**Background**

Growers with small, steep or wet plots cannot bring a tractor in, and spraying from a knapsack is slow and exposes the worker. They need a battery-powered hexacopter crop spraying drone that travels in a small van and is carried by two people to the edge of the field.

**Goals**

- Carry 10 litres (10 kg) of spray liquid.
- Hover for 10 minutes fully loaded on one battery.
- Spray at least 1.4 l/min, over a strip at least 3 m wide from 1 m above the crop.
- Weigh no more than 17 kg with its battery and an empty tank.
- Ready to fly: at most 2.1 m across and 550 mm high.
- Packed: stand by itself within 750 x 750 mm and 700 mm high. Packing needs no tools and leaves no loose parts.
- Let one person change the battery and clean the liquid filter in the field without tools.
- Give the pilot a live view ahead, hold height over the crop and sense obstacles in front.

**Constraints**

- Batteries are 44.4 V nominal, to suit the users' chargers.
- The filler takes a standard vented canister cap with a 60 x 3 thread.
- Outdoor use from -10 to 40 °C, in drifting spray and dust. Parts that touch the liquid must withstand farm chemicals.
- Packed craft get set down hard: allow 250 N on any one point that it stands on.
- 2,000 a year.
- The maker builds farm drones and assembles by hand at benches. Its supplier of hollow vessels cannot mould metal parts into them.

## Design

**1. Loads first**

I plan 13.5 kg with the battery, so 23.5 kg (231 N) at take-off, or 38 N a rotor. Each arm is designed for a greatest thrust of 88 N. The other cases are a hard set-down of 250 N on one point when packed, and an arm that is let fall while folding.

**2. A wide, shallow tank with the battery inside it**

A compact tank 250 mm across needs 204 mm of height for 10 litres. With the 91 mm pack on top, 176 mm of ground clearance and the 136 mm hub and dome, the craft is 607 mm high; 550 is allowed. So the tank is 448 mm across and the pack slides into a bay in its top, open to the front. Height is 481 mm. The clearance houses pump, filter and hoses.

The six legs stand in or beside the tank and carry it on shelves. They bolt straight to the arm roots, so the payload's weight reaches the arms without crossing the hub, which takes mainly the arms' moments.

**3. Rotors**

They stand 645 mm from the centre and from their neighbours. Discs of 584 mm leave 61 mm between them and give 1,874 mm over the tips.

- Power: the ideal hover power over 1.61 m² of disc is 1.8 kW; I plan 2.9 kW from the battery.
- Torque: 2,900 W / 6 / 440 rad/s = 1.1 N m at 4,200 rpm, even with no losses deducted. The motor gives 1.3 N m lasting and 2.4 peak, so it drives the propeller directly. At 25.7 kg, the take-off mass with the larger pack that the check below calls for, the torque is about 1.2.
- Reserve: at 6,000 rpm thrust grows to 38 x (6000/4200)² = 78 N, twice the planned weight in all, or 1.9 times that of 25.7 kg.

**4. Arms that fold down, with the pin under the tube**

- Sideways: the pivots lie 226 mm from the centre and each arm is 475 mm long. Turned square to its ray, it leaves the craft about 1.05 m across; turned in far enough to fit 750 mm, it crosses its neighbour.
- Upward: lift would then pull on the latch.
- Downward: lift presses the socket against a milled stop on the root. 88 N x 419 mm = 37 N m; over about 31 mm between stop and pin that is 1.2 kN. The latch carries only the arm's weight and landing shocks.

The latch is a sprung thumb lever whose hook is a 7 degree wedge, so it takes up play. Its 22.5 N spring, 20 mm from the pivot, closes it with about 450 N mm; I estimate that the hanging arm opens it with 260.

**5. Packed, it stands on its motor guards**

Folded arms reach 127 mm below the legs. Stopping them at the floor means about 45 degrees of fold, where the nozzles touch, and nearly 1.2 m of width. Legs 127 mm longer make the flying height 608 mm. Both break the brief. So each guard has a rubber foot at its tip, and the craft stands on these, on a circle of 534 mm. The price is that the hub must be lifted about 130 mm while packing.

The tube stops on the rubber toe of its leg, at 88.3 degrees, and a springy finger on the leg holds it. The blades pivot back over the tube and a captive tie binds them.

**6. Arm and hub structure**

- Tube: carbon, 25 x 22 mm. At the socket's mouth 88 N x 364 mm = 32 N m; over 614 mm³ that is 52 MPa. An aluminium tube of this size weighs 114 g against about 66. Glass plies at both ends keep carbon off aluminium.
- Root, socket, motor mount and cover: A380 die castings, 12,000 of each a year. They need draft, even walls and milling only at fits.
- Hub: two 1.9 mm plates of 6061 with the roots between them. The arm's moment becomes a pair of 1.4 kN forces, about 21 MPa on average across the upper plate's stubs.
- Blade posts: each blade pulls about 2 kN at 6,000 rpm. A strap over the posts takes half; 1 kN on a hollow 6 mm spigot (15.7 mm²) is 64 MPa of shear in 7075.

**7. Liquid**

HDPE resists the chemicals, and rotational moulding makes the tank in one piece with 3 mm walls. It asks for round corners and 2 degrees of draft in the bay. Metal cannot be moulded in, so the tank has drafted blind holes for 17 flanged heat-set inserts.

The pump gives up to 5 l/min and 4.8 bar. Two 110-02 nozzles pass 1.6 l/min at 3.1 bar. They hang under the side motors, 1.29 m apart, in the rotors' wash. The filter bowl unscrews by hand, after a drain valve has emptied the tank.

**8. Electrics, cables and hoses**

- Battery: 12 cells, 14 Ah, held by a hand-drawn plunger. Two 300 A plugs face an estimated 266 A for ten seconds.
- Speed controllers: the hub is shut against spray and cannot cool them, so each hangs in its motor mount and sheds heat through the cover into the wash.
- Arm wires pass over the fold pin. A loose twist in the tube stores 20 mm; folding draws 14.
- Hoses clip to the side arms and pass beside the feet when folded.
- The flight controller sits under a plastic dome, with the satellite receiver and compass on a mast. Camera and obstacle radar face forward; a second radar looks down.

**Making**

- Die-cast, then machine and powder-coat: roots, sockets, mounts, covers.
- Injection-mould: legs, latches and blades in PA6-GF30; shell and canopy in ASA.
- Laser-cut: hub plates, camera plate, radar plate. Laser-cut and bend: battery tray, radar bracket.
- Mill: blade hubs. Turn: mast, filler neck, outlet bosses. Rout: avionics deck.
- Cold-head: pins. Coil: latch springs. Stamp: blade straps.
- Die-cut: canopy gasket, cap seal, damping pad. Compression-mould: feet, lead seal.
- Buy: tubes, motors, controllers, pump, filter, valve, nozzles, battery, avionics, sensors.

**Assembly and service**

1. Fit the tank with inserts, neck, outlets, pump, filter, tray and radars.
2. Slide the legs into place and screw four of them to the tank; the front two only carry it.
3. Build the hub with board, leads and roots, and bolt it to the legs from above.
4. Build each arm on the bench. Plug in its controller before shutting the cover, pass its plug through the root and pin it on.
5. Fit shell, avionics, camera and canopy, then hoses, propellers and battery.

For work on the avionics, the canopy lifts off once six screws are out and its switch lead is unplugged.

**Check against the brief**

- 10 litres: to be measured with the larger battery bay that the hover time calls for; about 11 to the brim without it.
- Hover 10 minutes: missed by estimate, at about 9.3 minutes with the mass summed below. 622 Wh x 0.8 / 2.9 kW = 10.3 minutes at the planned mass.
- Mass 17 kg: met by estimate, at 15.7 with a larger pack; a complete craft must still be weighed. The plan is 13.5, but a sum over the pieces gives about 15.1. At that mass hover falls to about 9.3 minutes, so before release the pack must grow to 16 Ah, some 0.6 kg heavier (15.7 in all): 710 Wh x 0.8 / 3.3 kW = 10.3 minutes. That is only 3% to spare on a planned power, so a hover with a full tank must confirm it. Its larger bay takes some of the tank's spare litre. Where the pack grows has still to be worked out: with like cells it needs a seventh more room, about 0.3 litres. Under the bay's floor the front legs' shelves are only 14 mm away, above the pack is the hub and behind it the filler. A pack 18 mm wider would do, but it moves the tray and narrows the tank's front corners, so tank and tray must be laid out anew round it. Emptying the tank takes only 6.3 minutes.
- Spray 1.4 l/min: met on the nozzle rating, 1.6.
- Strip 3 m: to be tested. The fans alone span 4.1 m from 1 m up; the wash will change that.
- Flying size: met, 1,874 across and 481 high.
- Packed size: met, about 650 across and 608 high. How firmly it stands on its six guard feet is to be tested.
- Packing without tools or loose parts: met, but the propellers must be turned and tied first, and the craft lifted.
- 250 N on one guard foot: to be tested. It acts 41 mm outside the fold pin, so it turns the arm outward with 10 N m. Whether the floor's grip and the leg's springy finger withstand that has to be worked out; if not, the finger's 45 degree catch must be made steeper.
- Battery and filter by hand: met. The plunger is drawn, the plugs are pulled and the bowl is unscrewed without tools.
- View, height and obstacle sensing: fitted, to be tested. So is the radar bracket's stiffness against 100 Hz from the rotors.
- 44.4 V and 60 x 3 cap: met.
- Temperature, spray and chemicals: to be tested.
- 2,000 a year, assembled at benches: the moulds and dies suit that number, but the hours of handwork aren't worked out yet.
- Safe reach to the battery plugs: missed. They are the only isolator. The stop switch ends the motor signals but leaves the supply live. Hands reach for these plugs among the propellers, so before release the stop switch must get a second way to disable the speed controllers, which doesn't depend on the flight controller and which a lost radio link can't set off in flight. Radio and canopy switch both work through the flight controller. So what has to be worked out is a separate path from the remote to an input that disables the speed controllers, and how to keep a fault in that path from stopping the rotors in flight. The model doesn't have this second way yet, and it still has the 14 Ah pack in its smaller bay.

design.py (build123d, millimetres) builds the pieces and their assembly, and ends with product, the parts list, where each made piece names the folder of its shop programs. Its other words: bodies: what moves as one, the first standing still; joins: how the copies of a body hold; joints: a tree, each at 0 in the pose drawn; stops: copies that meet at the end of a range; followers: pushed along until they touch; springs: their two ends; cables: drawn only; order: each copy with the way it comes from, and how far; show: about six seconds of the product at work; limbs: a latch, tab or flap that bends as part of its piece; carries: the load of its use; yearly: how many are made in a year; spec: the ratings, loads, sizes and flows of such a product; drives: what moves each axis; tools: tool points with their payload; balances: it walks, flies, swims or balances. Part 1 of 5:

FILE: design.py
"""Six-rotor crop sprayer, 10 litres: folding arms, a tank inside six legs, a nozzle under each side motor."""

import math

from build123d import *


# Layout. The nose points to -y; arms count anticlockwise from +x.
ARMS = 6
ARM_ANGLES = [k * 360 / ARMS for k in range(ARMS)]
BETWEEN_ARMS = [a + 180 / ARMS for a in ARM_ANGLES]
SIDE_ARMS, FRONT_ARMS, BOLTED_LEGS = (0, 3), (4, 5), (0, 1, 2, 3)
ROTOR_R, ARM_Z = 645, 360
FOLD_R, FOLD_Z = 226, 347
ROTOR_ANGLES = (108, 0, 0, 66, 94, 86)
CLEAR_M3, CLEAR_M4, CLEAR_M5, SUNK_M3 = 3.4, 4.5, 5.5, 6.72
CLINCH_HOLE, CLINCH_M4_HOLE = 4.2, 5.4  # M3 and M4 self-clinching nuts and standoffs
M3_SLOT, M4_SLOT = (5.4, CLEAR_M3), (7, 5)  # under washers, with room for the tank's shrinkage
SHEET = 1.9

# Hub: two plates with the six roots between them, under a star-shaped shell
STAR_REACH, STAR_HALF, STAR_WAIST = 157.5, 27.5, 113
UPPER_INSET, UPPER_OPENING_R = 4.2, 64
HUB_BOLT_R, LEG_BOLT_R, BOLT_Y = (108, 146), (168, 194), 17.5
SHELL_H, SHELL_WALL, SHELL_DRAFT, SHELL_OPENING_R, SHELL_SCREW_R = 37, 2.4, 1.5, 84, 127
CANOPY_R, CANOPY_FOOT_R, CANOPY_CENTRE, CANOPY_WALL, CANOPY_SCREW_R, CANOPY_LUG, CANOPY_RIM = 93, 100.5, 2.6, 2.2, 95, 2.4, 2
GASKET_T, GASKET_SQUEEZED, GASKET_IN_R, GASKET_OUT_R = 2, 1.4, 86, 101.5
LEAD_X, LEAD_D, LEAD_CLIP_WALL, LEAD_CLIP_W, LEAD_CLIP_REACH, LEAD_CLIP_Y, APRON_Y, APRON_HALF = 10, 6.5, 1.2, 9.5, 10, -120, -127, 45
LEAD_SEAL_Y, LEAD_SEAL_L, LEAD_SEAL_WALL, LEAD_SEAL_SQUEEZE, STRIP_W = -108.8, 5.6, 2.3, 0.8, 3
TERMINALS, TERMINAL_SIZE, LUG_PALM, LUG_AXIS, LUG_REACH = [(-LEAD_X, -54.5), (LEAD_X, -54.5)], (13, 16, 8), 2, 3.4, 20.5
TERMINAL_PIN, TERMINAL_PIN_HOLE, TERMINAL_PINS = 1.12, 1.5, [(2.54 * (u - 2), 2.54 * (v - 2.5)) for u in range(5) for v in range(6)]
LEAD_CLIP_SCREWS = [(side * (LEAD_X + LEAD_CLIP_REACH), LEAD_CLIP_Y) for side in (-1, 1)]
SWITCH_BEARING, SWITCH_RISE, SWITCH_FLAT, SWITCH_HOLE = 120, 30, 0.4, 12.2  # the safety switch, in the back of the canopy
GROMMET_HOLE, GROMMET_CABLE, GROMMET_BORE_Y = 14, 3, 2.3  # it passes a JST XH plug of four poles
GROMMET_R, GROMMET_ANGLES = 96, (30, 210, 330)
BOARD_APOTHEM, BOARD_T, BOARD_STANDOFF, BOARD_APRON = 64, 2.6, 6, (18, -70)
BOARD_HOLES = [(54, 31), (-54, 31), (-54, -31), (54, -31)]
BOARD_SOCKETS = {"pump": (12, 28), "meter": (28, 28), "level": (40, -20), "front radar": (-28, -28), "height radar": (27, -28), "video": (-15, -27), "pilot": (-19, 28)}
XT60_PITCH, XT60_PIN_R = 7.2, BOARD_APOTHEM - 15.4  # the pins of an XT60PW socket
DECK_R, DECK_T, DECK_STANDOFF, DECK_POST = 81, 5, 18, 52  # so thick that it rings far above the rotors' 100 Hz
DECK_SLOT_X, DECK_SLOT, DECK_VENT_Y, DECK_VENT_D = 50, (56, 14), 62, 18
MAST_Y, MAST_H, MAST_D, MAST_END_D, MAST_END_H = 37, 35, 9, 18, 4.5
DOWEL_X, DOWEL_D, DOWEL_L, DOWEL_IN = -5.8, 3, 6, 4  # a dowel in each end of the mast sets the compass's heading
PILOT_Y, PILOT_SIZE, PILOT_R, PAD_WINDOW, PAD_T, PAD_SUNK = -4, (70, 46, 18), 4, (46, 22), 3, 0.6  # the flight controller, on its pad in a pocket of the deck
CAMERA_PLATE_T, CAMERA_Y, CAMERA_SCREWS = 3.04, -139, [(-8, -150), (8, -150)]
VIDEO_Y, VIDEO_SCREW_X, CAMERA_CABLE_HOLE, CAMERA_CABLE_HOLES = -130, 26, 7, [(-21, -150), (21, -150)]

# Arm root; its origin is the fold axis. A rotor's 88 N make 43 N m at the plates' edge, and pull on the fold pin with 1.2 kN
ROOT_INNER_R, ROOT_END, ROOT_TAPER = 100, 8, (LEG_BOLT_R[1] - FOLD_R, -11)  # between these the walls run in to the nose
ROOT_H, ROOT_HALF, ROOT_WALL, ROOT_BOSS_R, ROOT_RIB_H = 30, 19, 1.7, 4.5, 14
OUTSIDE_DRAFT, INSIDE_DRAFT = 1, 1.8  # root and socket
NOSE_HALF, NOSE_INNER, NOSE_H, NOSE_LEAN, KNUCKLE_R = 15, 11, 41, 1.5, 8.2
STOP_X, STOP_Z, STOP_RELIEF = 6.5, 26, 2.5  # the milled faces of root and socket that bear on each other when the arm is spread
GUIDE_X, GUIDE_Z, GUIDE_HALF, GUIDE_HOLE = -23, 12, 18.4, 4  # a cross pin keeps the leads near the fold axis
FENCE_X, FENCE_HALF, TROUGH_HALF = -64, 13.5, 10.8
BUSH_D, BUSH_L, PIN_HOLE = 8, 4, 6
PIP_D, PIP_H, PIP_HOLE = 4, 1.6, 4.2  # pips set each root in both plates
WIRE_HOLE, WIRE_Z, WIRE_BORES = 19, 14, ((4, 3.6, -1.2), (4, -3.6, -1.2), (2, 0, 4))  # it passes an XT60 plug; a bore is diameter, across, up

# Fold latch
LATCH_X, LATCH_Z, LATCH_HALF, LATCH_TAIL, LATCH_UNDER, LATCH_HOLE, LATCH_BACK = -14, 36, 10.5, 36, 2, 4, 6
HOOK_OFFSET, HOOK_WEDGE, HOOK_RESERVE = 3.3, 2.9, 3.4  # the hook's face is an arc about a point under the pin: a wedge of 7 degrees that takes up a fit from 0.28 tight to 0.42 slack
HOOK_LAND = 1.5  # the second catch: the hook's tip is an arc about the pin itself, which no load can cam open
SPRING_X, SPRING_SEAT_Z, SPRING_D, SPRING_WIRE, SPRING_COILS, SPRING_FREE = -34, 22, 9, 1, 6, 24  # it shuts the latch with 450 N mm; the hanging arm opens it with 260
SPRING_FITTED = LATCH_Z + LATCH_UNDER - SPRING_SEAT_Z
LATCH_ANGLE = round(math.degrees(math.asin((LATCH_Z - ROOT_H) / math.hypot(LATCH_TAIL, LATCH_UNDER)) + math.atan2(LATCH_UNDER, LATCH_TAIL)), 1)

# Tube and its socket; the socket's origin is the fold axis
TUBE_D, TUBE_WALL, TUBE_UP = 25, 1.5, ARM_Z - FOLD_Z
FLANGE_IN, FLANGE_OUT, FLANGE_TOP, FLANGE_BOTTOM, FLANGE_HALF, CHEEK_INNER, CHEEK_BACK = 8.5, 12.2, 35.4, -11.5, 20.3, 16.1, -9.5
CHEEK_POCKET, CHEEK_POCKET_DEPTH = [(-5.5, 9), (6, 9), (6, 32), (-0.7, 32)], 1.3
TONGUE_HALF, TONGUE_SILL, TONGUE_TOP, CROWN_X, CROWN_Z, CROWN_R, SOCKET_STOCK = 11.5, 35, 38.3, 12.9, 36.3, 6, 0.5  # the tongue under the latch, with the milled crown for its hook
SOCKET_END, SOCKET_R, TUBE_START, WIRE_WAY_D = 55, 15.8, 12.5, 20.5
LUG_HALF, LUG_END, CLAMP_XS, CLAMP_Z, LOCATOR_X, LOCATOR_RIB = 10.5, 53, (37, 48), -3, 25, 2.2  # stout lugs, with their screws close under the tube and far from the flange
SLIT, SLIT_START, SLIT_R, LUG_TOP = (4, 6), 18, 1.9, 3  # the slit ends in a round, short of the flange
LUG_CORE_Y, LUG_CORE_Z, LUG_CORE_D, LUG_CORE_DEPTH, LUG_CORE_DRAFT = 6, -5, 5, 18, 2.3  # each lug is cored out from behind the flange
SOCKET_BLEND = (2.6, 0.6)  # between barrel and flange: at the sides, and above and below
TOOTH_H, TOOTH_Z, CATCH_BITE, CATCH_T, CATCH_ANGLE = 2, (-10.2, -9.2), 0.8, 1.7, 4  # a tooth on the lugs snaps behind a catch on the leg, and keeps the arm folded
CATCH_LEAD, CATCH_LEAD_ANGLE = 1.8, 40  # so short that the finger clears the tube while the leg gives
COLLAR_D, COLLAR_WALL, COLLAR_L = 31, 3.2, 14
TIE_W, TIE_L, TIE_T = 10, 250, 0.8  # it binds the folded blades to the tube; for flight it is wound up beside the collar
SLEEVE_T, ROOT_SLEEVE_L, TIP_SLEEVE_L, TUBE_HOLE = 0.25, 50, 27, 3.2  # glass plies keep the carbon off the aluminium

# Headed pins with DIN 6799 clips. The grip is 0.3 more than what the pin passes
FOLD_PIN = {"d": PIN_HOLE - 0.04, "head_d": 9.5, "head_h": 2, "grip": 2 * FLANGE_HALF + 0.3, "groove": 5, "clip_t": 0.7, "tail": 3.2}
LATCH_PIN = {"d": LATCH_HOLE - 0.1, "head_d": 6.5, "head_h": 1.4, "grip": 2 * FENCE_HALF + 0.3, "groove": 3.2, "clip_t": 0.6, "tail": 2.4}
GUIDE_PIN = {**LATCH_PIN, "d": GUIDE_HOLE - 0.1, "grip": 2 * GUIDE_HALF + 0.3}

# Motor mount and cover; their origin is where the rotor axis meets the tube's
MOUNT_GAP, MOUNT_SEAT, MOUNT_STOCK, COVER_DEPTH, COVER_BEVEL, MOUNT_DRAFT = 0.3, 17, 0.5, 19, 4, 3
MOUNT_MOUTH, MOUNT_BAND, MOUNT_BACK, MOUNT_FRONT, MOUNT_HALF, TUBE_END = -50, -29, -26, 27, 21, -25.5
CLAMP_EARS, LAND_EARS = [(-39.5, 17.5), (-39.5, -17.5)], [(13, 24.5), (13, -24.5)]
CLAMP_EAR_W, CLAMP_EAR_H, CLAMP_EAR_BLEND, EAR_R = 11, 10, 1.5, 4.4  # the clamp's ears never seat, and bear the 1.8 kN of a fully tightened M3
MOUNT_ROOF, MOUNT_WALL, MOUNT_EAR_H, COVER_EAR_H, PEG_X = 3, 2.2, 8, 4.8, -33
GUARD_X, GUARD_R, GUARD_TOP, GUARD_WALL, GUARD_PITCH, GUARD_RIB, COVER_GUSSET_Y = 3, 53, 19, 2.4, 44, 1.8, 9.5
GUARD_UNDERSIDE = [(28, MOUNT_GAP), (47, 7), (50.5, 9.5), (GUARD_R, GUARD_TOP)]
GUARD_FOOT_D, GUARD_FOOT_H, GUARD_FOOT_HOLE, GUARD_FOOT_Z = 9, 3, 4.5, 14.2  # the folded craft stands on a rubber foot in the tip of each guard
MOTOR_BOLT_R, MOTOR_PILOT_D, PHASE_X, PHASE_HOLE = 15, 13, 14.8, 13.5
ESC_X, ESC_Z, ESC_SIZE = 0.3, -13.6, (43, 33, 18)  # the speed controller hangs in the mount
ESC_SCREWS, ESC_HOLE, ESC_SEAT_Z, ESC_BOSS_Z = [(0, -13), (0, 13)], 3.8, 4, 10.5  # its holes let it follow the motor's plug
HEAT_PAD_SIZE = (30, 16, 4)  # squeezed by a fifth, it leads the controller's heat into the cover, which the rotor's wash cools
POD_DRAINS, POD_DRAIN = [(-18, 0), (18, 0)], (12, 3)  # slots at both ends of the cover's floor
NOZZLE_SCREWS, NOZZLE_BOSS_H = [(-13.5, -12), (13.5, 12)], 2.5  # they go in from below
PLUG_Z, PLUG_D = -7.5, 10
TUBE_L = ROTOR_R + TUBE_END - FOLD_R - TUBE_START

# Motor, a 6215 outrunner, and propeller, 23 x 8.8 inch
MOTOR_R, MOTOR_H, STATOR_R, STATOR_Z, STATOR_H, SLOTS, POLES = 34, 34, 31, 11, 15, 24, 28
MOTOR_BEARING_Z, SHAFT_D, STUD_D, PROP_BOLT_R = (7, 21), 10, 5, 10
PIVOT_X, POST_D, POST_PLAY, HUB_T, HUB_R, HUB_END_R, STRAP_T, STRAP_W = 23, 8, 0.03, 4, 15.5, 9.5, 2.28, 19
EYE_R, EYE_FLAT, EYE_T, EYE_GROOVE_R, EYE_BUSH_D, NYLON_T, RING_CORD, RING_SQUEEZED = 14, 13.8, 8, 10, 10, 1.6, 2, 1.6  # a blade pulls 1 kN in hover and 2 kN at 6000 rpm
POST_TOP = HUB_T + 2 * NYLON_T + EYE_T + RING_SQUEEZED
SPIGOT_D, SPIGOT_H = 6, 2  # the posts' ends stand in the strap, which takes half of the pull
BLADE_Z = HUB_T + NYLON_T + EYE_T / 2
STOP_POST_Y, STOP_POST_D, NECK_HALF = 12.5, 4, EYE_R - 0.4
BLADE_SWING = round(180 - math.degrees(math.atan2(STOP_POST_Y, PIVOT_X) + math.asin((NECK_HALF + STOP_POST_D / 2) / math.hypot(PIVOT_X, STOP_POST_Y))), 1)  # until the neck meets a stop post
BLADE_PARK = 90  # both blades lie back over the tube before the arm is folded
BLADE_ROWS = [  # from the pivot: station, leading edge, trailing edge, thickness, land at the edges, pitch angle
    (0, NECK_HALF, -NECK_HALF, 6, 5.6, 0), (5, NECK_HALF, -NECK_HALF, 6, 5.4, 0), (12, NECK_HALF, -NECK_HALF, 6, 5, 0), (22, NECK_HALF, -NECK_HALF, 5.9, 3.5, 2), (33, 14.4, -17.5, 5.3, 1.9, 8.5),
    (45, 16.5, -25, 4.7, 1.3, 13.5), (58, 18.3, -29.5, 4.4, 1.1, 15), (72, 19, -30.8, 4.3, 1, 15), (90, 18.9, -30.2, 4.1, 1, 14.3), (115, 18, -28, 3.8, 0.9, 13), (150, 16, -24.5, 3.4, 0.8, 11.5),
    (185, 14, -20.5, 3, 0.8, 10), (215, 12, -16.5, 2.6, 0.8, 8.5), (238, 9.5, -13, 2.2, 0.8, 7.8), (256, 6.5, -10, 1.8, 0.8, 7.3), (269, 2, -7, 1.4, 0.8, 7)]

# Leg; its origin is on the floor under its lower end
LEG_R, LEG_HALF, LEG_DRAFT, LEG_SOLE = 209, (9, 11.5), 1, 3.5  # half thickness at the sole and at the head
LEG_OUTER, LEG_INNER = (8, -5.5), (-7, -35.5)  # the edges, at the sole and at the head
LEG_RIM, LEG_WEB, LEG_RIB, LEG_BAYS, LEG_HEAD_T, LEG_HEAD_HALF, LEG_GUSSET = (3, 4.2), 2.2, 1.6, 21, 4.5, 23, 11
LEG_INSERT_D, LEG_INSERT_FLANGE, LEG_KEY_H = 6, (8, 1), 2.5
SHELF_Z, SHELF_T, SHELF_TIP_R, TANK_SCREW_R = 228, 4.5, 150, 157
LIMITER_BORE, LIMITER_D = 6.8, 8.5  # a bush in the shelf bears on the tank's insert, and leaves room for the tank's shrinkage
FOOT_HEEL, FOOT_TOE, FOOT_HALF, FOOT_H = -14, 28, 13, 9
FOLD_ANGLE = round(math.degrees(math.atan2(FOLD_Z, LEG_R + FOOT_TOE - FOLD_R) + math.asin((TUBE_UP - TUBE_D / 2) / FOLD_Z)), 1)  # until the tube lies on the foot's rubber toe
FOLD_GIVE = 9  # degrees that the hinge stays free beyond it, while toe and leg cushion an arm that is let fall

# Tank; its origin is on the axis, at the underside of the keel
TANK_Z, TANK_R, TANK_EQUATOR, TANK_WALL, TANK_EDGE_R = 176, 224, 125, 3, 8
TANK_SHOULDER, TANK_BOWL = (30, 88), ((80, 52), (260, 32))  # arcs from the equator: radius, angle
NOTCH_R, NOTCH_HALF, FRONT_SEAT_HALF, LIP_Y = 171, 14.5, 14, -162
CORE_DRAFT, NOTCH_TOP = 2, 160  # the tank shrinks onto the mould in the bay and the notches; the notches have their least size at that height
BAY_HALF, BAY_BACK, BAY_FLOOR = 71, 118, 66
KEEL_HALF, KEEL_FRONT, KEEL_BACK = 41, -125, 140
FILLER_Y, FILLER_Z, FILLER_BOSS_D, FILLER_HOLE = 168, 164, 76, 54
NECK_D, NECK_PITCH, NECK_H, NECK_BORE, NECK_FLANGE_D, NECK_FLANGE_T, NECK_RELIEF = 60, 3, 20, 48, 66, 3, 5  # M60 x 3
CAP_H, CAP_WALL, CAP_SEAL_T, CAP_SEAL_SQUEEZED, CAP_VENT = 16, 2.5, 2, 1.6, 1.5
OUTLET_HOLE, OUTLET_D, OUTLET_H, OUTLET_THREAD, OUTLET_PITCH = 20, 32, 13, 13.16, 1.337  # G1/4
OUTLET_BORE, OUTLET_TAPPED = 11.8, 13.5  # the tap's lead runs out past the studs
OUTLET_RING, OUTLET_SEAT_D, OUTLET_SEAT_H = (13, 2), 18, 1.5  # an O-ring under each fitting's shoulder is squeezed by a quarter
OUTLETS = SUCTION_AT, DRAIN_AT = (0, 0), (-18, -66)
BASKET_SEAT_D, BASKET_SEAT_H = 51, 1.5  # in the filler neck
INSERT_HOLE, INSERT_L, INSERT_WELL = {4: 5.9, 5: 7}, 8, 1.2  # the catalogue's drafted holes for tapered heat-set inserts, at the mouth; a well takes the melt
INSERT_FLANGE = {4: (9, 0.8), 5: (11, 1)}  # it lies flush in a recess; what is screwed on bears on it, so no screw draws its insert out
PUMP_SCREWS = [(x, y) for y in (62, 118) for x in (-26, 26)]
BRACKET_SCREWS = [(-24, -106), (24, -106)]
TEE_AT, TEE_SCREW, LEVEL_AT, LEVEL_SCREW = (26, -56), (10, -56), (-23, -31), (-5, -31)
METER_SCREW, METER_PAD_Z, METER_PAD_R = (128, 52), 19, 16
TRAY_SCREWS = [(x, y) for y in (-144, 75) for x in (-30, 30)]

# Battery and its tray
BATTERY_W, BATTERY_FRONT, BATTERY_BACK, BATTERY_H, BATTERY_SKID, BATTERY_FOOT = 122, -92, 108, 86, 5, (5, 13)
BATTERY_SOCKETS, PEG_PITCH, PEG_Z = [(-23, -138), (-7, -138)], 60, 14
BATTERY_POLES = (12, 10)  # plus is a sleeve and minus a pin, so that they can't be swapped
TRAY_T, TRAY_HALF, TRAY_FRONT, TRAY_LIP, TRAY_WALL, TRAY_WALL_HALF, TRAY_BEND_R = 1.52, 63.1, -150, (11, 23), 24, 45, 1.6
FLARE_Y, FLARE_L, FLARE_ANGLE, FLARE_SILL = -139, 14, 30, 7  # the lips' flared ends lead the pack in, and press its plunger back
PLUNGER_Y, PLUNGER_Z, PLUNGER_HOLE = -116, 16, 5.6
PLUNGER_D, PLUNGER_PITCH, PLUNGER_THREAD, PLUNGER_PIN, PLUNGER_TRAVEL, PLUNGER_HEX, PLUNGER_KNOB = 10, 1, 17, 5, 5, (13, 6), (21, 20)  # index plunger M10 x 1

# Radars
RADAR_Y, RADAR_Z, RADAR_SCREW = -192, 180, (24, 23)
PLATE_W, PLATE_BOTTOM, PLATE_TOP = 82, 143, 238
PLATE_SCREWS, STAY_SCREWS = [(-34, 232), (34, 232)], [(-36.5, 187), (36.5, 187)]
STAY_Y, STAY_KNEE_Y, STAY_ANGLE, STAY_H = RADAR_Y + SHEET, -164, 60, 63  # a stay from the battery tray makes a triangle with the bracket's foot, so that the radars ring above the rotors' 100 Hz
BRACKET_HALF, BRACKET_BACK, BRACKET_EAR, BRACKET_BEND_R, HEIGHT_RADAR_Y, HEIGHT_RADAR_SCREW_X = 41, -88, 51, 2, -155, 18

UP, DOWN = (Align.CENTER, Align.CENTER, Align.MIN), (Align.CENTER, Align.CENTER, Align.MAX)


def slope(length, degrees):
    return length * math.tan(math.radians(degrees))


def polar(radius, degrees, across=0.0):
    """The point that lies `radius` out along a ray and `across` to its left."""
    c, s = math.cos(math.radians(degrees)), math.sin(math.radians(degrees))
    return (radius * c - across * s, radius * s + across * c)


def level(z):
    return Plane.XY.offset(z)


def facing_down(z):
    return Plane((0, 0, z), x_dir=(1, 0, 0), z_dir=(0, 0, -1))


def outline(*corners):
    """A polygon through (x, y) or (x, y, corner radius)."""
    with BuildSketch() as sketch:
        Polygon(*[c[:2] for c in corners], align=None)
        for x, y, radius in (c for c in corners if len(c) == 3):
            fillet(sketch.vertices().sort_by_distance((x, y, 0))[0], radius)
    return sketch.sketch


def strip(x0, x1, half, radius=0.0):
    """A rectangle from x0 to x1, centred on the x axis."""
    corner = (radius,) if radius else ()
    return outline((x0, -half, *corner), (x1, -half, *corner), (x1, half, *corner), (x0, half, *corner))


def turned(*corners):
    """A profile of (radius, z) corners, ready to revolve about z."""
    return Plane.XZ * outline(*corners)


def mirrored(corners):
    """The right half of an outline, completed by its mirror image."""
    return [*corners, *[(-c[0], *c[1:]) for c in reversed(corners)]]


def bolt_places(radii):
    return [(r, y) for r in radii for y in (-BOLT_Y, BOLT_Y)]


HUB_BOLTS = [polar(r, a, y) for a in ARM_ANGLES for r, y in bolt_places(HUB_BOLT_R)]
HUB_PIPS = [polar(r, a, y) for a in ARM_ANGLES for r, y in bolt_places([SHELL_SCREW_R])]
SHELL_SCREWS = [polar(SHELL_SCREW_R, a) for a in ARM_ANGLES]
CANOPY_SCREWS = [polar(CANOPY_SCREW_R, a) for a in BETWEEN_ARMS]
GROMMETS = [polar(GROMMET_R, a) for a in GROMMET_ANGLES]
DECK_POSTS = [(x, y) for y in (-DECK_POST, DECK_POST) for x in (-DECK_POST, DECK_POST)]
MOTOR_BOLTS = [polar(MOTOR_BOLT_R, 45 + 90 * k) for k in range(4)]
PROP_BOLTS = [polar(PROP_BOLT_R, 45 + 90 * k) for k in range(4)]
PIVOTS, STOP_POSTS = [(-PIVOT_X, 0), (PIVOT_X, 0)], [(0, -STOP_POST_Y), (0, STOP_POST_Y)]
TANK_SCREWS = [polar(TANK_SCREW_R, ARM_ANGLES[k]) for k in BOLTED_LEGS]
RADAR_SCREWS = [(x * RADAR_SCREW[0], RADAR_Z + z * RADAR_SCREW[1]) for z in (-1, 1) for x in (-1, 1)]
HEIGHT_RADAR_SCREWS = [(x, HEIGHT_RADAR_Y) for x in (-HEIGHT_RADAR_SCREW_X, HEIGHT_RADAR_SCREW_X)]
VIDEO_SCREWS = [(x, VIDEO_Y) for x in (-VIDEO_SCREW_X, VIDEO_SCREW_X)]


# ---------------------------------------------------------------- hub


def star(inset=0.0):
    """The hub in plan: a round waist with a stub for each arm."""
    with BuildSketch() as sketch:
        Circle(STAR_WAIST - inset)
        with PolarLocations(0, ARMS):
            Rectangle(STAR_REACH - inset, 2 * (STAR_HALF - inset), align=(Align.MIN, Align.CENTER))
        fillet([v for v in sketch.vertices() if math.hypot(v.X, v.Y) > STAR_WAIST + 10], 8 - inset)
        fillet([v for v in sketch.vertices() if abs(math.hypot(v.X, v.Y) - STAR_WAIST + inset) < 0.01], 10 + inset)
    return sketch.sketch


def drilled(blank, *holes):
    """A sketch with rows of holes, each row (diameter, places)."""
    with BuildSketch() as sketch:
        add(blank)
        for diameter, places in holes:
            with Locations(*places):
                Circle(diameter / 2, mode=Mode.SUBTRACT)
    return sketch.sketch


def make_lower_plate():
    with BuildSketch() as blank:
        add(star())
        Rectangle(2 * APRON_HALF, -APRON_Y, align=(Align.CENTER, Align.MAX))  # between the front stubs, for the battery leads' clips
    with BuildPart() as plate:
        extrude(drilled(blank.sketch, (CLINCH_M4_HOLE, HUB_BOLTS + LEAD_CLIP_SCREWS), (PIP_HOLE, HUB_PIPS), (GROMMET_HOLE, GROMMETS), (CLINCH_HOLE, BOARD_HOLES), (3, [(0, 95)])), SHEET)  # the last hole drains and vents the hub
    return plate.part


def make_upper_plate():
    with BuildPart() as plate:
        extrude(drilled(star(UPPER_INSET), (2 * UPPER_OPENING_R, [(0, 0)]), (CLEAR_M4, HUB_BOLTS), (PIP_HOLE, HUB_PIPS), (CLEAR_M3, SHELL_SCREWS), (CLINCH_HOLE, CANOPY_SCREWS + DECK_POSTS)), SHEET)
    return plate.part


def root_gate(gap):
    """The opening through which a root leaves the shell, with that gap all round."""
    half, top = ROOT_HALF + gap, ROOT_H + gap
    section = outline(*mirrored([(half + slope(1, OUTSIDE_DRAFT), -1), (half - slope(top, OUTSIDE_DRAFT), top, *([gap] if gap > 0 else []))]))
    return Plane.YZ.offset(STAR_REACH - 6) * section


def lead_section(grow=0.0, sill=-1):
    """The notch in the shell's rim through which the battery leads leave."""
    half, top = LEAD_X + LEAD_D / 2 + LEAD_SEAL_WALL + grow, LEAD_CLIP_WALL + LEAD_D + LEAD_SEAL_WALL + grow
    return outline(*mirrored([(half + slope(top - sill, 10), sill), (half, top, 4)]))


def lead_gate(grow=0.0):
    return Plane.XZ.offset(STAR_WAIST - 6) * lead_section(grow)


def make_hub_shell():
    under, seat = SHELL_H - SHELL_WALL, ROOT_H + SHEET
    with BuildPart() as shell:
        extrude(star(), SHELL_H, taper=SHELL_DRAFT)
        fillet(shell.edges().group_by(Axis.Z)[-1], 3)
        with BuildPart(mode=Mode.SUBTRACT) as room:
            extrude(star(SHELL_WALL), under, taper=SHELL_DRAFT)
            fillet(room.edges().group_by(Axis.Z)[-1], 0.8)
        for angle in ARM_ANGLES:
            extrude(Rot(0, 0, angle) * root_gate(GASKET_SQUEEZED), 8, mode=Mode.SUBTRACT)
        extrude(lead_gate(), 8, mode=Mode.SUBTRACT)
        split(bisect_by=level(GASKET_SQUEEZED))  # room for the sealing strip
        with Locations(*[(x, y, seat) for x, y in SHELL_SCREWS + CANOPY_SCREWS]):
            Cone(3.3, 3.5, under - seat, align=UP)  # feet on the upper plate
        with Locations(*[(x, y, SHELL_H) for x, y in CANOPY_SCREWS]):
            Cone(2.9, 2.8, GASKET_SQUEEZED, align=UP)  # these limit the gasket's squeeze
        with Locations(*SHELL_SCREWS, *CANOPY_SCREWS):
            Cylinder(CLEAR_M3 / 2, 2 * SHELL_H, align=UP, mode=Mode.SUBTRACT)
        with Locations((0, 0, under)):
            Cone(SHELL_OPENING_R + 0.1, SHELL_OPENING_R, SHELL_WALL, align=UP, mode=Mode.SUBTRACT)
    return shell.part


def make_shell_strip():
    """The sponge strip as it lies along the shell's rim and round its gates, before it is squeezed."""
    low = GASKET_SQUEEZED - GASKET_T
    with BuildPart() as seal:
        extrude(level(low) * star(), GASKET_T)
        for angle in ARM_ANGLES:
            extrude(Rot(0, 0, angle) * root_gate(GASKET_SQUEEZED), 8)
        extrude(level(low) * star(), SHELL_H, taper=SHELL_DRAFT, mode=Mode.INTERSECT)
        extrude(level(low) * star(STRIP_W), SHELL_H, taper=SHELL_DRAFT, mode=Mode.SUBTRACT)
        for angle in ARM_ANGLES:
            extrude(Rot(0, 0, angle) * root_gate(low), 8, mode=Mode.SUBTRACT)
        extrude(lead_gate(LEAD_SEAL_SQUEEZE), 8, mode=Mode.SUBTRACT)
    return seal.part


def make_lead_seal():
    """Its bores are upright; it is fitted lying. The shell squeezes it round the battery leads."""
    with BuildPart() as seal:
        extrude(lead_section(LEAD_SEAL_SQUEEZE, 0), LEAD_SEAL_L)
        with Locations(*[(x, LEAD_CLIP_WALL + LEAD_D / 2) for x in (-LEAD_X, LEAD_X)]):
            Cylinder(LEAD_D / 2, LEAD_SEAL_L, align=UP, mode=Mode.SUBTRACT)
    return seal.part


def dome(inset=0.0):
    """Half section of the canopy: a half sphere on a flared foot."""
    radius, foot = CANOPY_R - inset, CANOPY_FOOT_R - 1.05 * inset
    knee, crown = [(x, z + CANOPY_CENTRE) for x, z in (polar(radius, 8 - inset / 2), polar(radius, 50))]
    with BuildSketch() as sketch:
        with BuildLine():
            Polyline((0, CANOPY_CENTRE + radius), (0, 0), (foot, 0), (foot - slope(CANOPY_RIM, 2), CANOPY_RIM), (CANOPY_FOOT_R - 3 - 0.85 * inset, 10 - 0.55 * inset), knee)
            ThreePointArc(knee, crown, (0, CANOPY_CENTRE + radius))
        make_face()
    return Plane.XZ * sketch.sketch


def switch_seat(inset=0.0):
    """The small flat on the canopy for the safety switch."""
    level_part, rise = polar(1, SWITCH_RISE)
    outward = Vector(*polar(level_part, SWITCH_BEARING), rise)
    return Plane(Vector(0, 0, CANOPY_CENTRE) + outward * (CANOPY_R - SWITCH_FLAT - inset), x_dir=(*polar(1, SWITCH_BEARING + 90), 0), z_dir=outward)


def canopy_moulding():
    """The canopy as it leaves the mould."""
    deep = 40
    with BuildPart() as canopy:
        revolve(dome())
        extrude(switch_seat() * strip(-12, 12, 12), 2, mode=Mode.SUBTRACT)
        with BuildPart(mode=Mode.SUBTRACT):
            revolve(dome(CANOPY_WALL))
            extrude(switch_seat(CANOPY_WALL) * strip(-12, 12, 12), 2, mode=Mode.SUBTRACT)
            for angle in BETWEEN_ARMS:  # the walls behind the scallops
                half = 3.6 + CANOPY_WALL + slope(deep, 2)
                extrude(Rot(0, 0, angle) * (facing_down(deep) * strip(CANOPY_SCREW_R - half, CANOPY_SCREW_R + 20, half, half - 0.3)), deep + 1, taper=2, mode=Mode.SUBTRACT)
        for angle in BETWEEN_ARMS:  # scallops for the screws
            half = 3.6 + slope(deep - CANOPY_LUG, 2)
            extrude(Rot(0, 0, angle) * (facing_down(deep) * strip(CANOPY_SCREW_R - half, CANOPY_SCREW_R + 20, half, half - 0.3)), deep - CANOPY_LUG, taper=2, mode=Mode.SUBTRACT)
        with Locations(*CANOPY_SCREWS):
            Cylinder(CLEAR_M3 / 2, CANOPY_LUG, align=UP, mode=Mode.SUBTRACT)
    return canopy.part


def make_canopy():
    with BuildPart() as canopy:
        add(canopy_moulding())
        with Locations(switch_seat()):
            Cylinder(SWITCH_HOLE / 2, CANOPY_WALL, align=DOWN, mode=Mode.SUBTRACT)
    return canopy.part


def make_canopy_gasket():
    with BuildPart() as gasket:
        with BuildSketch():
            Circle(GASKET_OUT_R)
            Circle(GASKET_IN_R, mode=Mode.SUBTRACT)
            with Locations(*CANOPY_SCREWS):
                Circle(3, mode=Mode.SUBTRACT)
        extrude(amount=GASKET_T)
    return gasket.part


def pad_pocket():
    with BuildSketch() as sketch, Locations((0, PILOT_Y)):
        RectangleRounded(PILOT_SIZE[0] + 0.4, PILOT_SIZE[1] + 0.4, PILOT_R + 0.2)
    return sketch.sketch


def make_avionics_deck():
    with BuildPart() as deck:
        with BuildSketch():
            Circle(DECK_R)
            with Locations((-DECK_SLOT_X, 0), (DECK_SLOT_X, 0)):
                SlotOverall(*DECK_SLOT, rotation=90, mode=Mode.SUBTRACT)  # cable ways
            with Locations((0, DECK_VENT_Y)):
                Circle(DECK_VENT_D / 2, mode=Mode.SUBTRACT)
            with Locations(*DECK_POSTS):
                Circle(CLEAR_M3 / 2, mode=Mode.SUBTRACT)
            with Locations((0, MAST_Y)):
                Circle(CLEAR_M4 / 2, mode=Mode.SUBTRACT)
            with Locations((DOWEL_X, MAST_Y)):
                Circle(DOWEL_D / 2 + 0.05, mode=Mode.SUBTRACT)
        extrude(amount=DECK_T)
        extrude(level(DECK_T) * pad_pocket(), -PAD_SUNK, mode=Mode.SUBTRACT)
    return deck.part


def mast_profile():
    """(radius, z) of the antenna mast's outside, from its foot up."""
    big, small = MAST_END_D / 2, MAST_D / 2
    foot = [(big - 0.5, 0), (big, 0.5), (big, MAST_END_H), (small, MAST_END_H + 2 * (big - small))]
    return [*foot, *[(r, MAST_H - z) for r, z in reversed(foot)]]


def make_antenna_mast():
    with BuildPart() as mast:
        revolve(turned((CLEAR_M4 / 2, 0), *mast_profile(), (CLEAR_M4 / 2, MAST_H)))
        with Locations(level(0), facing_down(MAST_H)), Locations((DOWEL_X, 0)):
            Cylinder(DOWEL_D / 2, DOWEL_IN, align=UP, mode=Mode.SUBTRACT)
    return mast.part


def board_corners():
    """The power board has a side for each arm; between the front sockets it bulges, so that the current leaves the terminals on all sides."""
    *rear, nose, last = [polar(BOARD_APOTHEM / math.cos(math.pi / ARMS), angle) for angle in BETWEEN_ARMS]
    apron = [BOARD_APRON, polar(BOARD_APOTHEM, ARM_ANGLES[-1], -XT60[1] / 2)]
    return [*rear, *[(-x, y) for x, y in reversed(apron)], nose, *apron, last]


def make_power_board():
    socket_pins = [polar(XT60_PIN_R, angle, side * XT60_PITCH / 2) for angle in ARM_ANGLES for side in (-1, 1)]
    terminal_pins = [(x + u, y + v) for x, y in TERMINALS for u, v in TERMINAL_PINS]
    with BuildPart() as board:
        extrude(drilled(outline(*board_corners()), (3.2, BOARD_HOLES), (2.7, socket_pins), (TERMINAL_PIN_HOLE, terminal_pins)), BOARD_T)
    return board.part


def make_camera_plate():
    blank = outline(*mirrored([(52, -159, 5), (76, -122, 5), (76, -103, 4)]))
    with BuildPart() as plate:
        extrude(drilled(blank, (CLEAR_M3, [SHELL_SCREWS[k] for k in FRONT_ARMS] + CAMERA_SCREWS + VIDEO_SCREWS), (CAMERA_CABLE_HOLE, CAMERA_CABLE_HOLES)), CAMERA_PLATE_T)
    return plate.part


# ---------------------------------------------------------------- arm


ROOT_START = ROOT_INNER_R - FOLD_R
ROOT_BOLTS = [(r - FOLD_R, y) for r, y in bolt_places(HUB_BOLT_R + LEG_BOLT_R)]


ROOT_PIPS = [(SHELL_SCREW_R - FOLD_R, y) for y in (-BOLT_Y, BOLT_Y)]
SHELL_BOSS, SHELL_BOSS_H = (SHELL_SCREW_R - FOLD_R, 0), 10


def channel(start, end, half, nose, jog=0.0):
    """The root in plan, without its bosses: its walls run in to the nose with no step. With a jog, they thicken behind the last boss."""
    side = [(start, half), *([(ROOT_TAPER[0] - 1, half)] if jog else []), (ROOT_TAPER[0], half - jog), (ROOT_TAPER[1], nose, 20), (end, nose)]
    return outline(*[(x, -y, *r) for x, y, *r in side], *reversed(side))


def bossed(plan, inset, radius, mode):
    """A plan with the bosses for bolts and pips, and with its corners rounded. The first two bosses run into the end wall."""
    with BuildSketch() as sketch:
        add(plan)
        for places, boss in ((ROOT_BOLTS, ROOT_BOSS_R), (ROOT_PIPS, PIP_D / 2 + 1)):
            with Locations(*places):
                Circle(boss - inset, mode=mode)
        with Locations(*ROOT_BOLTS[:2]):
            Rectangle(ROOT_BOLTS[0][0] - ROOT_START, 2 * (ROOT_BOSS_R - inset), align=(Align.MAX, Align.CENTER), mode=mode)
        edges = sketch.wire().order_edges()
        corners = [b @ 0 for a, b in zip(edges, [*edges[1:], edges[0]]) if (a % 1).get_angle(b % 0) > 5]
        fillet([sketch.vertices().sort_by_distance(corner)[0] for corner in corners], radius)
    return sketch.sketch


def root_side():
    return Plane.XZ * outline((ROOT_START - 1, 0), (ROOT_END, 0), (ROOT_END - slope(NOSE_H, NOSE_LEAN), NOSE_H, 2), (ROOT_START - 1, NOSE_H))


def root_room():
    """The channel under an arm root, for the wires; a wall shuts it off from the hub."""
    high = ROOT_H - ROOT_WALL
    with BuildPart() as room:
        extrude(bossed(channel(ROOT_START + ROOT_WALL, ROOT_END - 3.2, ROOT_HALF - ROOT_WALL, NOSE_INNER, ROOT_WALL), 0.7, 1.9, Mode.SUBTRACT), high)
        draft(room.faces().filter_by(Axis.Z, reverse=True), Plane.XY, INSIDE_DRAFT)
        fillet(room.edges().group_by(Axis.Z)[-1], 0.8)
        with BuildPart() as mouth:
            extrude(strip(-2, ROOT_END + 5, NOSE_INNER), TUBE_UP + WIRE_WAY_D / 2 + 1, taper=INSIDE_DRAFT)
            fillet(mouth.edges().group_by(Axis.Z)[-1].filter_by(Axis.X), 3)
        with Locations((SPRING_X, 0, high)):
            Cone(SPRING_D / 2 + 2, SPRING_D / 2 + 2.6, high - SPRING_SEAT_Z + ROOT_WALL, align=DOWN, mode=Mode.SUBTRACT)
        with Locations((*SHELL_BOSS, high)):
            Cone(3, 3.5, SHELL_BOSS_H - ROOT_WALL, align=DOWN, mode=Mode.SUBTRACT)
    return room.part


def bolt_lead():
    """A cored lead for a bolt hole, from z = 0 up."""
    with BuildPart() as lead:
        Cone(CLEAR_M4 / 2 - 0.1, CLEAR_M4 / 2 - 0.7, 12, align=UP)
    return lead.part


def root_casting():
    """The arm root as it leaves the die."""
    heel = -FOLD_ANGLE - FOLD_GIVE  # the heel stays clear of the folded socket's flange
    with BuildSketch() as ear:
        with BuildLine():
            FilletPolyline(polar(KNUCKLE_R, heel), polar(FLANGE_IN, heel, -3), polar(FLANGE_IN, heel, -10), (ROOT_TAPER[1] - 3, -2), (ROOT_TAPER[1] - 10, 0), radius=2)
            Polyline((ROOT_TAPER[1] - 10, 0), (ROOT_END, 0))
            RadiusArc((ROOT_END, 0), polar(KNUCKLE_R, heel), KNUCKLE_R)
        make_face()
    outer, inner = channel(ROOT_START, ROOT_END + 2, ROOT_HALF, NOSE_HALF), channel(ROOT_START + ROOT_WALL, ROOT_END + 4, ROOT_HALF - ROOT_WALL, NOSE_INNER, ROOT_WALL)
    with BuildPart() as root:
        extrude(bossed(outer, 0, 1, Mode.ADD), ROOT_H)
        draft(root.faces().filter_by(Axis.Z, reverse=True), Plane.XY, OUTSIDE_DRAFT)
        extrude(level(ROOT_H) * strip(FENCE_X, ROOT_END + 2, FENCE_HALF, 2.5), NOSE_H - ROOT_H, taper=OUTSIDE_DRAFT)
        with BuildPart(mode=Mode.SUBTRACT) as trough:  # its walls guide the latch's tail and guard it from a knock
            extrude(level(ROOT_H) * strip(FENCE_X + 2.2, ROOT_END + 5, TROUGH_HALF, 1), NOSE_H - ROOT_H, taper=-INSIDE_DRAFT)
        with Locations(*[(sum(LEG_BOLT_R) / 2 - FOLD_R + x, y * (ROOT_HALF - 0.3)) for x in (-4, 4) for y in (-1, 1)]):
            Cone(1.7, 1.2, ROOT_RIB_H, align=UP)  # ribs
        extrude(strip(GUIDE_X - 8, GUIDE_X + 4.5, GUIDE_HALF, 1), GUIDE_Z + 4.5, taper=OUTSIDE_DRAFT)  # seats for the guide pin
        extrude(root_side(), 30, both=True, mode=Mode.INTERSECT)
        add(root_room(), mode=Mode.SUBTRACT)
        with BuildPart():  # the ears carry the walls on downward
            extrude(facing_down(0) * outer, 12, taper=OUTSIDE_DRAFT)
            extrude(facing_down(0) * inner, 12, taper=-INSIDE_DRAFT, mode=Mode.SUBTRACT)
            extrude(Plane.XZ * ear.sketch, 30, both=True, mode=Mode.INTERSECT)
        with Locations(level(ROOT_H), facing_down(0)), Locations(*ROOT_PIPS):
            Cone(PIP_D / 2, PIP_D / 2 - 0.15, PIP_H, align=UP)
        with Locations(level(0), facing_down(ROOT_H)), Locations(*ROOT_BOLTS):
            add(bolt_lead(), mode=Mode.SUBTRACT)
        with Locations((SPRING_X, 0, SPRING_SEAT_Z)):
            Cone(SPRING_D / 2 + 0.3, SPRING_D / 2 + 0.7, ROOT_H - SPRING_SEAT_Z, align=UP, mode=Mode.SUBTRACT)
    return root.part

def make_arm_root():
    with BuildPart() as root:
        add(root_casting())
        with Locations(*ROOT_BOLTS):
            Cylinder(CLEAR_M4 / 2, ROOT_H, align=UP, mode=Mode.SUBTRACT)
        with Locations((*SHELL_BOSS, ROOT_H)):
            Cylinder(1.5, SHELL_BOSS_H, align=DOWN, mode=Mode.SUBTRACT)  # M3
        Cylinder(BUSH_D / 2, 2 * NOSE_HALF, rotation=(90, 0, 0), mode=Mode.SUBTRACT)
        with Locations((LATCH_X, 0, LATCH_Z)):
            Cylinder(LATCH_HOLE / 2, 2 * NOSE_HALF, rotation=(90, 0, 0), mode=Mode.SUBTRACT)
        with Locations((GUIDE_X, 0, GUIDE_Z)):
            Cylinder(GUIDE_HOLE / 2, 2 * GUIDE_HALF, rotation=(90, 0, 0), mode=Mode.SUBTRACT)
        extrude(level(STOP_Z - STOP_RELIEF) * strip(STOP_X, ROOT_END, ROOT_HALF), NOSE_H, mode=Mode.SUBTRACT)  # the stop face is milled
        with Locations((ROOT_START, 0, WIRE_Z)):
            Cylinder(WIRE_HOLE / 2, 4 * ROOT_WALL, rotation=(0, 90, 0), mode=Mode.SUBTRACT)
    return root.part


def make_fold_latch():
    """Its spring drives the hook down the socket's crown until the arm is tight on its stop; with the arm folded, the rest holds it."""
    to_crown = Vector(CROWN_X - CROWN_R - LATCH_X, CROWN_Z - LATCH_Z + HOOK_OFFSET)  # from the centre of the wedge's arc to that of the crown
    radius, over, top = to_crown.length + CROWN_R, TONGUE_TOP - LATCH_Z + HOOK_RESERVE + 0.8, LATCH_UNDER + 3.5
    touch = radius * to_crown.normalized().Y - HOOK_OFFSET
    knee, contact, throat = [(math.sqrt(radius ** 2 - (z + HOOK_OFFSET) ** 2), z) for z in (touch - HOOK_WEDGE, touch, over)]
    reach, low = math.hypot(*knee), knee[1] - HOOK_LAND
    tip, rest, back = (math.sqrt(reach ** 2 - low ** 2), low), ROOT_H - LATCH_Z + HOOK_RESERVE * 16 / reach, over + LATCH_BACK
    grip = [p for k in range(3) for p in ((-LATCH_TAIL + 15 - 5 * k, top), (-LATCH_TAIL + 14 - 5 * k, top + 0.8), (-LATCH_TAIL + 12.5 - 5 * k, top + 0.8), (-LATCH_TAIL + 11.5 - 5 * k, top))]
    with BuildSketch() as side:
        add(outline((-LATCH_TAIL, LATCH_UNDER), (-9, LATCH_UNDER), (-4.6, 0), (-4.6, -4.6, 4), (4.6, -4.6, 4), (4.6, 1.5, 3), (12.8, over - 0.5, 1.5), (13.5, rest), (16, rest), (16.7, over, 1),  # tail, eye, rest
                    (reach - 3, over), (reach - 3, low), (reach + 1.2, low), (reach + 9.7, low + slope(8.5, 40)), (reach + 6.5, back, 5), (11, back, 12), (-3, top, 10), *grip, (-LATCH_TAIL, top, 1)))  # hook, with a ramp of 40 degrees
        with BuildSketch(mode=Mode.SUBTRACT):
            with BuildLine():
                RadiusArc(tip, knee, -reach)
                ThreePointArc(knee, contact, throat)
                Polyline(throat, (reach - 4, over), (reach - 4, low), tip)
            make_face()
        fillet(side.vertices().sort_by_distance((*throat, 0))[0], 2)
    with BuildPart() as latch:
        extrude(Plane.XZ * side.sketch, LATCH_HALF)
        draft(latch.faces().filter_by(Plane.XZ, reverse=True), Plane.XZ, 0.6)
        Cone(LATCH_HOLE / 2, LATCH_HOLE / 2 + 0.11, LATCH_HALF, rotation=(90, 0, 0), align=UP, mode=Mode.SUBTRACT)
        pocket = outline((4.5, 4.2, 0.6), (12.5, over + 2.1, 8), (reach + 1.4, over + 2.1, 4), (reach + 4.2, 2, 0.7), (reach + 7, 4.6, 1.2), (reach + 5, back - 2.1, 3), (11.5, back - 2.1, 8), (3.3, 6.2, 0.6))
        extrude(Plane.XZ.offset(LATCH_HALF) * pocket, 2.5 - LATCH_HALF, taper=0.6, mode=Mode.SUBTRACT)  # cores the hook and its back
        mirror(about=Plane.XZ)
        with Locations((SPRING_X - LATCH_X, 0, LATCH_UNDER + 0.5)):
            Cone(SPRING_D / 2 - SPRING_WIRE - 1.1, SPRING_D / 2 - SPRING_WIRE - 0.3, 3, align=DOWN)  # holds the spring
    return latch.part


def make_latch_spring():
    with BuildPart() as spring:
        Cylinder(SPRING_D / 2, SPRING_FITTED, align=UP)
        Cylinder(SPRING_D / 2 - SPRING_WIRE, SPRING_FITTED, align=UP, mode=Mode.SUBTRACT)
    return spring.part


def headed_pin(d, head_d, head_h, grip, groove, clip_t, tail):
    length = grip + tail
    with BuildPart() as pin:
        revolve(turned((0, -length), (d / 2 - 0.5, -length), (d / 2, -length + 0.5), (d / 2, 0), (head_d / 2, 0), (head_d / 2, head_h, 0.4 * head_h), (0, head_h)))
        with Locations((0, 0, -grip)):  # groove for a DIN 6799 clip
            Cylinder(d, clip_t + 0.05, align=DOWN, mode=Mode.SUBTRACT)
            Cylinder(groove / 2, clip_t + 0.05, align=DOWN)
    return pin.part


def make_fold_pin():
    return headed_pin(**FOLD_PIN)


def make_latch_pin():
    return headed_pin(**LATCH_PIN)


def make_guide_pin():
    return headed_pin(**GUIDE_PIN)


def socket_radius(x):
    return SOCKET_R - slope(x - FLANGE_OUT, OUTSIDE_DRAFT)


def lug_half(x):
    return LUG_HALF - slope(x - FLANGE_OUT, OUTSIDE_DRAFT)


def socket_core():
    """The cored bore and the way for the wires."""
    mouth, deep = TUBE_D / 2 - 0.3, SOCKET_END - TUBE_START
    with BuildPart() as core:
        section = outline((FLANGE_IN, 0), (SOCKET_END, 0), (SOCKET_END, TUBE_D / 2 + 0.5), (SOCKET_END - 0.9, mouth), (TUBE_START + 0.5, mouth - slope(deep, 1.5)), (TUBE_START - 0.5, WIRE_WAY_D / 2), (FLANGE_IN, WIRE_WAY_D / 2 - 0.3))
        revolve(Pos(0, 0, TUBE_UP) * (Plane.XZ * section), Axis((0, 0, TUBE_UP), (1, 0, 0)))
    return core.part


def cheek_pocket(length):
    """The recess in the cheek at +y, from its floor outward."""
    with BuildPart() as pocket:
        extrude(Plane.XZ.offset(CHEEK_POCKET_DEPTH - FLANGE_HALF) * outline(*[(*corner, 1.8) for corner in CHEEK_POCKET]), length, dir=(0, 1, 0), taper=-MOUNT_DRAFT)
    return pocket.part


def socket_casting():
    """The tube socket as it leaves the die."""
    inward, outward = Plane((FLANGE_IN, 0, 0), x_dir=(0, -1, 0), z_dir=(-1, 0, 0)), Plane.YZ.offset(FLANGE_OUT)
    flange = outline(*mirrored([(FLANGE_HALF, FLANGE_BOTTOM, 2), (FLANGE_HALF, FLANGE_TOP, 2)]))
    cheek = outline((FLANGE_IN, FLANGE_BOTTOM), (CHEEK_BACK, -7.5, 7), (CHEEK_BACK, 2, 20), (-3, FLANGE_TOP - 1, 3), (FLANGE_IN, FLANGE_TOP + 0.5))
    pad = outline((FLANGE_IN, STOP_Z - 1.5), (STOP_X - SOCKET_STOCK, STOP_Z), (STOP_X - SOCKET_STOCK, 50), (FLANGE_IN, 50))
    tongue = outline(*mirrored([(TONGUE_HALF, TONGUE_SILL), (TONGUE_HALF, TONGUE_TOP, 1)]))
    deep, (low, high) = FLANGE_IN - CHEEK_BACK, TOOTH_Z
    with BuildPart() as socket:
        extrude(inward * flange, deep, taper=OUTSIDE_DRAFT)
        extrude(Plane.XZ * cheek, 30, both=True, mode=Mode.INTERSECT)
        with BuildPart(mode=Mode.SUBTRACT) as fork:  # between the cheeks, with stock for the mill
            extrude(inward * outline(*mirrored([(CHEEK_INNER - 0.9, -30), (CHEEK_INNER - 0.9, 60)])), deep, taper=-INSIDE_DRAFT)
            extrude(Plane.XZ * pad, 30, both=True, mode=Mode.SUBTRACT)
        add([cheek_pocket(2), mirror(cheek_pocket(2), Plane.XZ, mode=Mode.PRIVATE)], mode=Mode.SUBTRACT)
        extrude(Plane.YZ.offset(FLANGE_IN) * flange, FLANGE_OUT - FLANGE_IN, taper=OUTSIDE_DRAFT)
        extrude(inward * tongue, FLANGE_IN - STOP_X + SOCKET_STOCK, taper=OUTSIDE_DRAFT)
        extrude(Plane.YZ.offset(FLANGE_IN) * tongue, CROWN_X + SOCKET_STOCK - FLANGE_IN, taper=OUTSIDE_DRAFT)
        barrel = outline((FLANGE_OUT, 0), (SOCKET_END, 0), (SOCKET_END, socket_radius(SOCKET_END), 1), (FLANGE_OUT, SOCKET_R))
        revolve(Pos(0, 0, TUBE_UP) * (Plane.XZ * barrel), Axis((0, 0, TUBE_UP), (1, 0, 0)))
        for step in (0, 3.2):  # a blend, fullest at the sides, where the cheeks pull
            with BuildSketch(outward.offset(step)), Locations((0, TUBE_UP)):
                Ellipse(SOCKET_R + SOCKET_BLEND[0] - step, SOCKET_R + SOCKET_BLEND[1] - step)
        loft()
        with BuildPart():  # the clamp's lugs, with the tooth for the leg's catch
            extrude(outward * outline(*mirrored([(LUG_HALF, FLANGE_BOTTOM - 0.3, 1.5), (LUG_HALF, LUG_TOP)])), LUG_END + TOOTH_H - FLANGE_OUT, taper=OUTSIDE_DRAFT)
            lug = outline((FLANGE_OUT, FLANGE_BOTTOM + 0.1), (LUG_END + TOOTH_H - 1, low - 0.5), (LUG_END + TOOTH_H, low), (LUG_END + TOOTH_H, high), (LUG_END, high + TOOTH_H), (LUG_END, LUG_TOP), (FLANGE_OUT, LUG_TOP))
            extrude(Plane.XZ * lug, 30, both=True, mode=Mode.INTERSECT)
        rib = outline((TUBE_D / 2, TUBE_UP - 3.5), (SOCKET_R + LOCATOR_RIB, TUBE_UP - 3.5, 0.8), (SOCKET_R + LOCATOR_RIB, TUBE_UP + 3.5, 0.8), (TUBE_D / 2, TUBE_UP + 3.5))
        extrude(outward * rib, LOCATOR_X + 4 - FLANGE_OUT, taper=OUTSIDE_DRAFT)  # thread length and a flat seat for the locating screw
        add(socket_core(), mode=Mode.SUBTRACT)
        with Locations(Plane.YZ.offset(FLANGE_IN)), Locations((-LUG_CORE_Y, LUG_CORE_Z), (LUG_CORE_Y, LUG_CORE_Z)):
            Cone(LUG_CORE_D / 2, LUG_CORE_D / 2 - slope(LUG_CORE_DEPTH, LUG_CORE_DRAFT), LUG_CORE_DEPTH, align=UP, mode=Mode.SUBTRACT)
        slit = outline((SLIT_START, -SLIT[0] / 2, SLIT_R), (SOCKET_END, -SLIT[1] / 2), (SOCKET_END, SLIT[1] / 2), (SLIT_START, SLIT[0] / 2, SLIT_R))
        extrude(level(FLANGE_BOTTOM) * slit, TUBE_UP - FLANGE_BOTTOM, mode=Mode.SUBTRACT)
    return socket.part


def make_tube_socket():
    with BuildPart() as socket:
        add(socket_casting())
        with Locations((STOP_X, 0, TUBE_UP)):
            Box(30, 2 * CHEEK_INNER, 60, align=(Align.MAX, Align.CENTER, Align.CENTER), mode=Mode.SUBTRACT)  # the pad is milled, and the cheeks to the bushes' flanges
        crown = outline((CROWN_X, TONGUE_SILL - 0.5), (CROWN_X, CROWN_Z + CROWN_R, CROWN_R), (STOP_X, CROWN_Z + CROWN_R), (STOP_X, 50), (CROWN_X + 2, 50), (CROWN_X + 2, TONGUE_SILL - 0.5))
        extrude(Plane.XZ * crown, TONGUE_HALF + 1, both=True, mode=Mode.SUBTRACT)  # the crown is milled, measured from the pad
        bore = outline((TUBE_START - 0.3 * (TUBE_D - 0.5), 0), (SOCKET_END, 0), (SOCKET_END, TUBE_D / 2), (TUBE_START, TUBE_D / 2), (TUBE_START, TUBE_D / 2 - 0.25))
        revolve(Pos(0, 0, TUBE_UP) * (Plane.XZ * bore), Axis((0, 0, TUBE_UP), (1, 0, 0)), mode=Mode.SUBTRACT)  # drilled and reamed
        Cylinder(PIN_HOLE / 2, 2 * FLANGE_HALF, rotation=(90, 0, 0), mode=Mode.SUBTRACT)
        with Locations(*[(x, 0, CLAMP_Z) for x in CLAMP_XS]):
            Cylinder(CLEAR_M3 / 2, 2 * LUG_HALF, rotation=(90, 0, 0), mode=Mode.SUBTRACT)
        with Locations((LOCATOR_X, 0, TUBE_UP)):
            Cylinder(1.5, SOCKET_R + LOCATOR_RIB, rotation=(-90, 0, 0), align=UP, mode=Mode.SUBTRACT)  # M3; the screw keeps the tube from turning
    return socket.part


def make_tube_collar():
    with BuildPart() as collar:
        Cylinder(COLLAR_D / 2, COLLAR_L, align=UP)
        Cylinder(COLLAR_D / 2 - COLLAR_WALL, COLLAR_L, align=UP, mode=Mode.SUBTRACT)
    return collar.part


def mount_room(height, bevel=0.0):
    """The saddle for the tube and the room for the speed controller, in one half of a motor mount."""
    with BuildPart() as room:
        extrude(level(MOUNT_GAP) * strip(MOUNT_BACK + MOUNT_WALL, MOUNT_FRONT - MOUNT_WALL, MOUNT_HALF - MOUNT_WALL, 4.5), height - MOUNT_GAP, taper=MOUNT_DRAFT)
        if bevel:
            chamfer(room.edges().group_by(Axis.Z)[-1], bevel - 0.6 * MOUNT_WALL)
        else:
            fillet(room.edges().group_by(Axis.Z)[-1], 1)
        saddle = outline((MOUNT_MOUTH - 2, 0), (-5, 0), (-5, TUBE_D / 2 - 2), (TUBE_END + 0.9, TUBE_D / 2 - 2), (TUBE_END + 0.1, TUBE_D / 2), (MOUNT_MOUTH - 2, TUBE_D / 2))
        revolve(saddle, Axis.X, 180)
    return room.part


def mount_half(height, ear, bevel=0.0):
    """The outer shape that mount and cover share: a barrel-shaped clamp band with two stout ears, and a box with two more."""
    (clamp_x, clamp_y), (land_x, land_y) = CLAMP_EARS[0], LAND_EARS[0]
    with BuildPart() as half:
        band = outline((MOUNT_MOUTH, 0), (MOUNT_BACK + 3, 0), (MOUNT_BACK + 3, 15.5), (MOUNT_BAND, 15.5), (MOUNT_BAND - 2.2, 16.8, 3), (MOUNT_MOUTH + 0.4, 16.8, 2.3))
        revolve(band, Axis.X, 180)
        split(bisect_by=level(MOUNT_GAP))
        with BuildPart() as lugs:
            extrude(Pos(clamp_x, 0, MOUNT_GAP) * strip(-CLAMP_EAR_W / 2, CLAMP_EAR_W / 2, clamp_y + EAR_R, 4), CLAMP_EAR_H, taper=MOUNT_DRAFT)
        fillet(half.edges(Select.NEW).filter_by(lambda e: e.center().Z > 1), CLAMP_EAR_BLEND)
        with BuildPart() as box:
            extrude(level(MOUNT_GAP) * strip(MOUNT_BACK, MOUNT_FRONT, MOUNT_HALF, 7), height - MOUNT_GAP, taper=MOUNT_DRAFT)
            if bevel:
                chamfer(box.edges().group_by(Axis.Z)[-1], bevel)
            else:
                fillet(box.edges().group_by(Axis.Z)[-1], 2.5)
        extrude(Pos(land_x, 0, MOUNT_GAP) * strip(-EAR_R, EAR_R, land_y + EAR_R, EAR_R - 0.2), ear, taper=MOUNT_DRAFT)
    return half.part


def guard_seat(inset=0.0):
    """The flat at the guard's tip, which the foot fills out to the guard's round; z looks outward, and at the floor when the arm is folded."""
    out, up = polar(1, -MOUNT_DRAFT)
    return Plane((GUARD_X + GUARD_R - GUARD_FOOT_H, 0, GUARD_FOOT_Z), x_dir=(0, 1, 0), z_dir=(out, 0, up)).offset(-inset)


def guard_tip(inset=0.0):
    """What lies beyond that flat of a guard that is filled to its brim."""
    with BuildPart() as tip:
        revolve(Pos(GUARD_X, 0) * turned((0, MOUNT_GAP), *GUARD_UNDERSIDE, (0, GUARD_TOP)), Axis((GUARD_X, 0, 0), (0, 0, 1)))
        split(bisect_by=guard_seat(inset))
    return tip.part
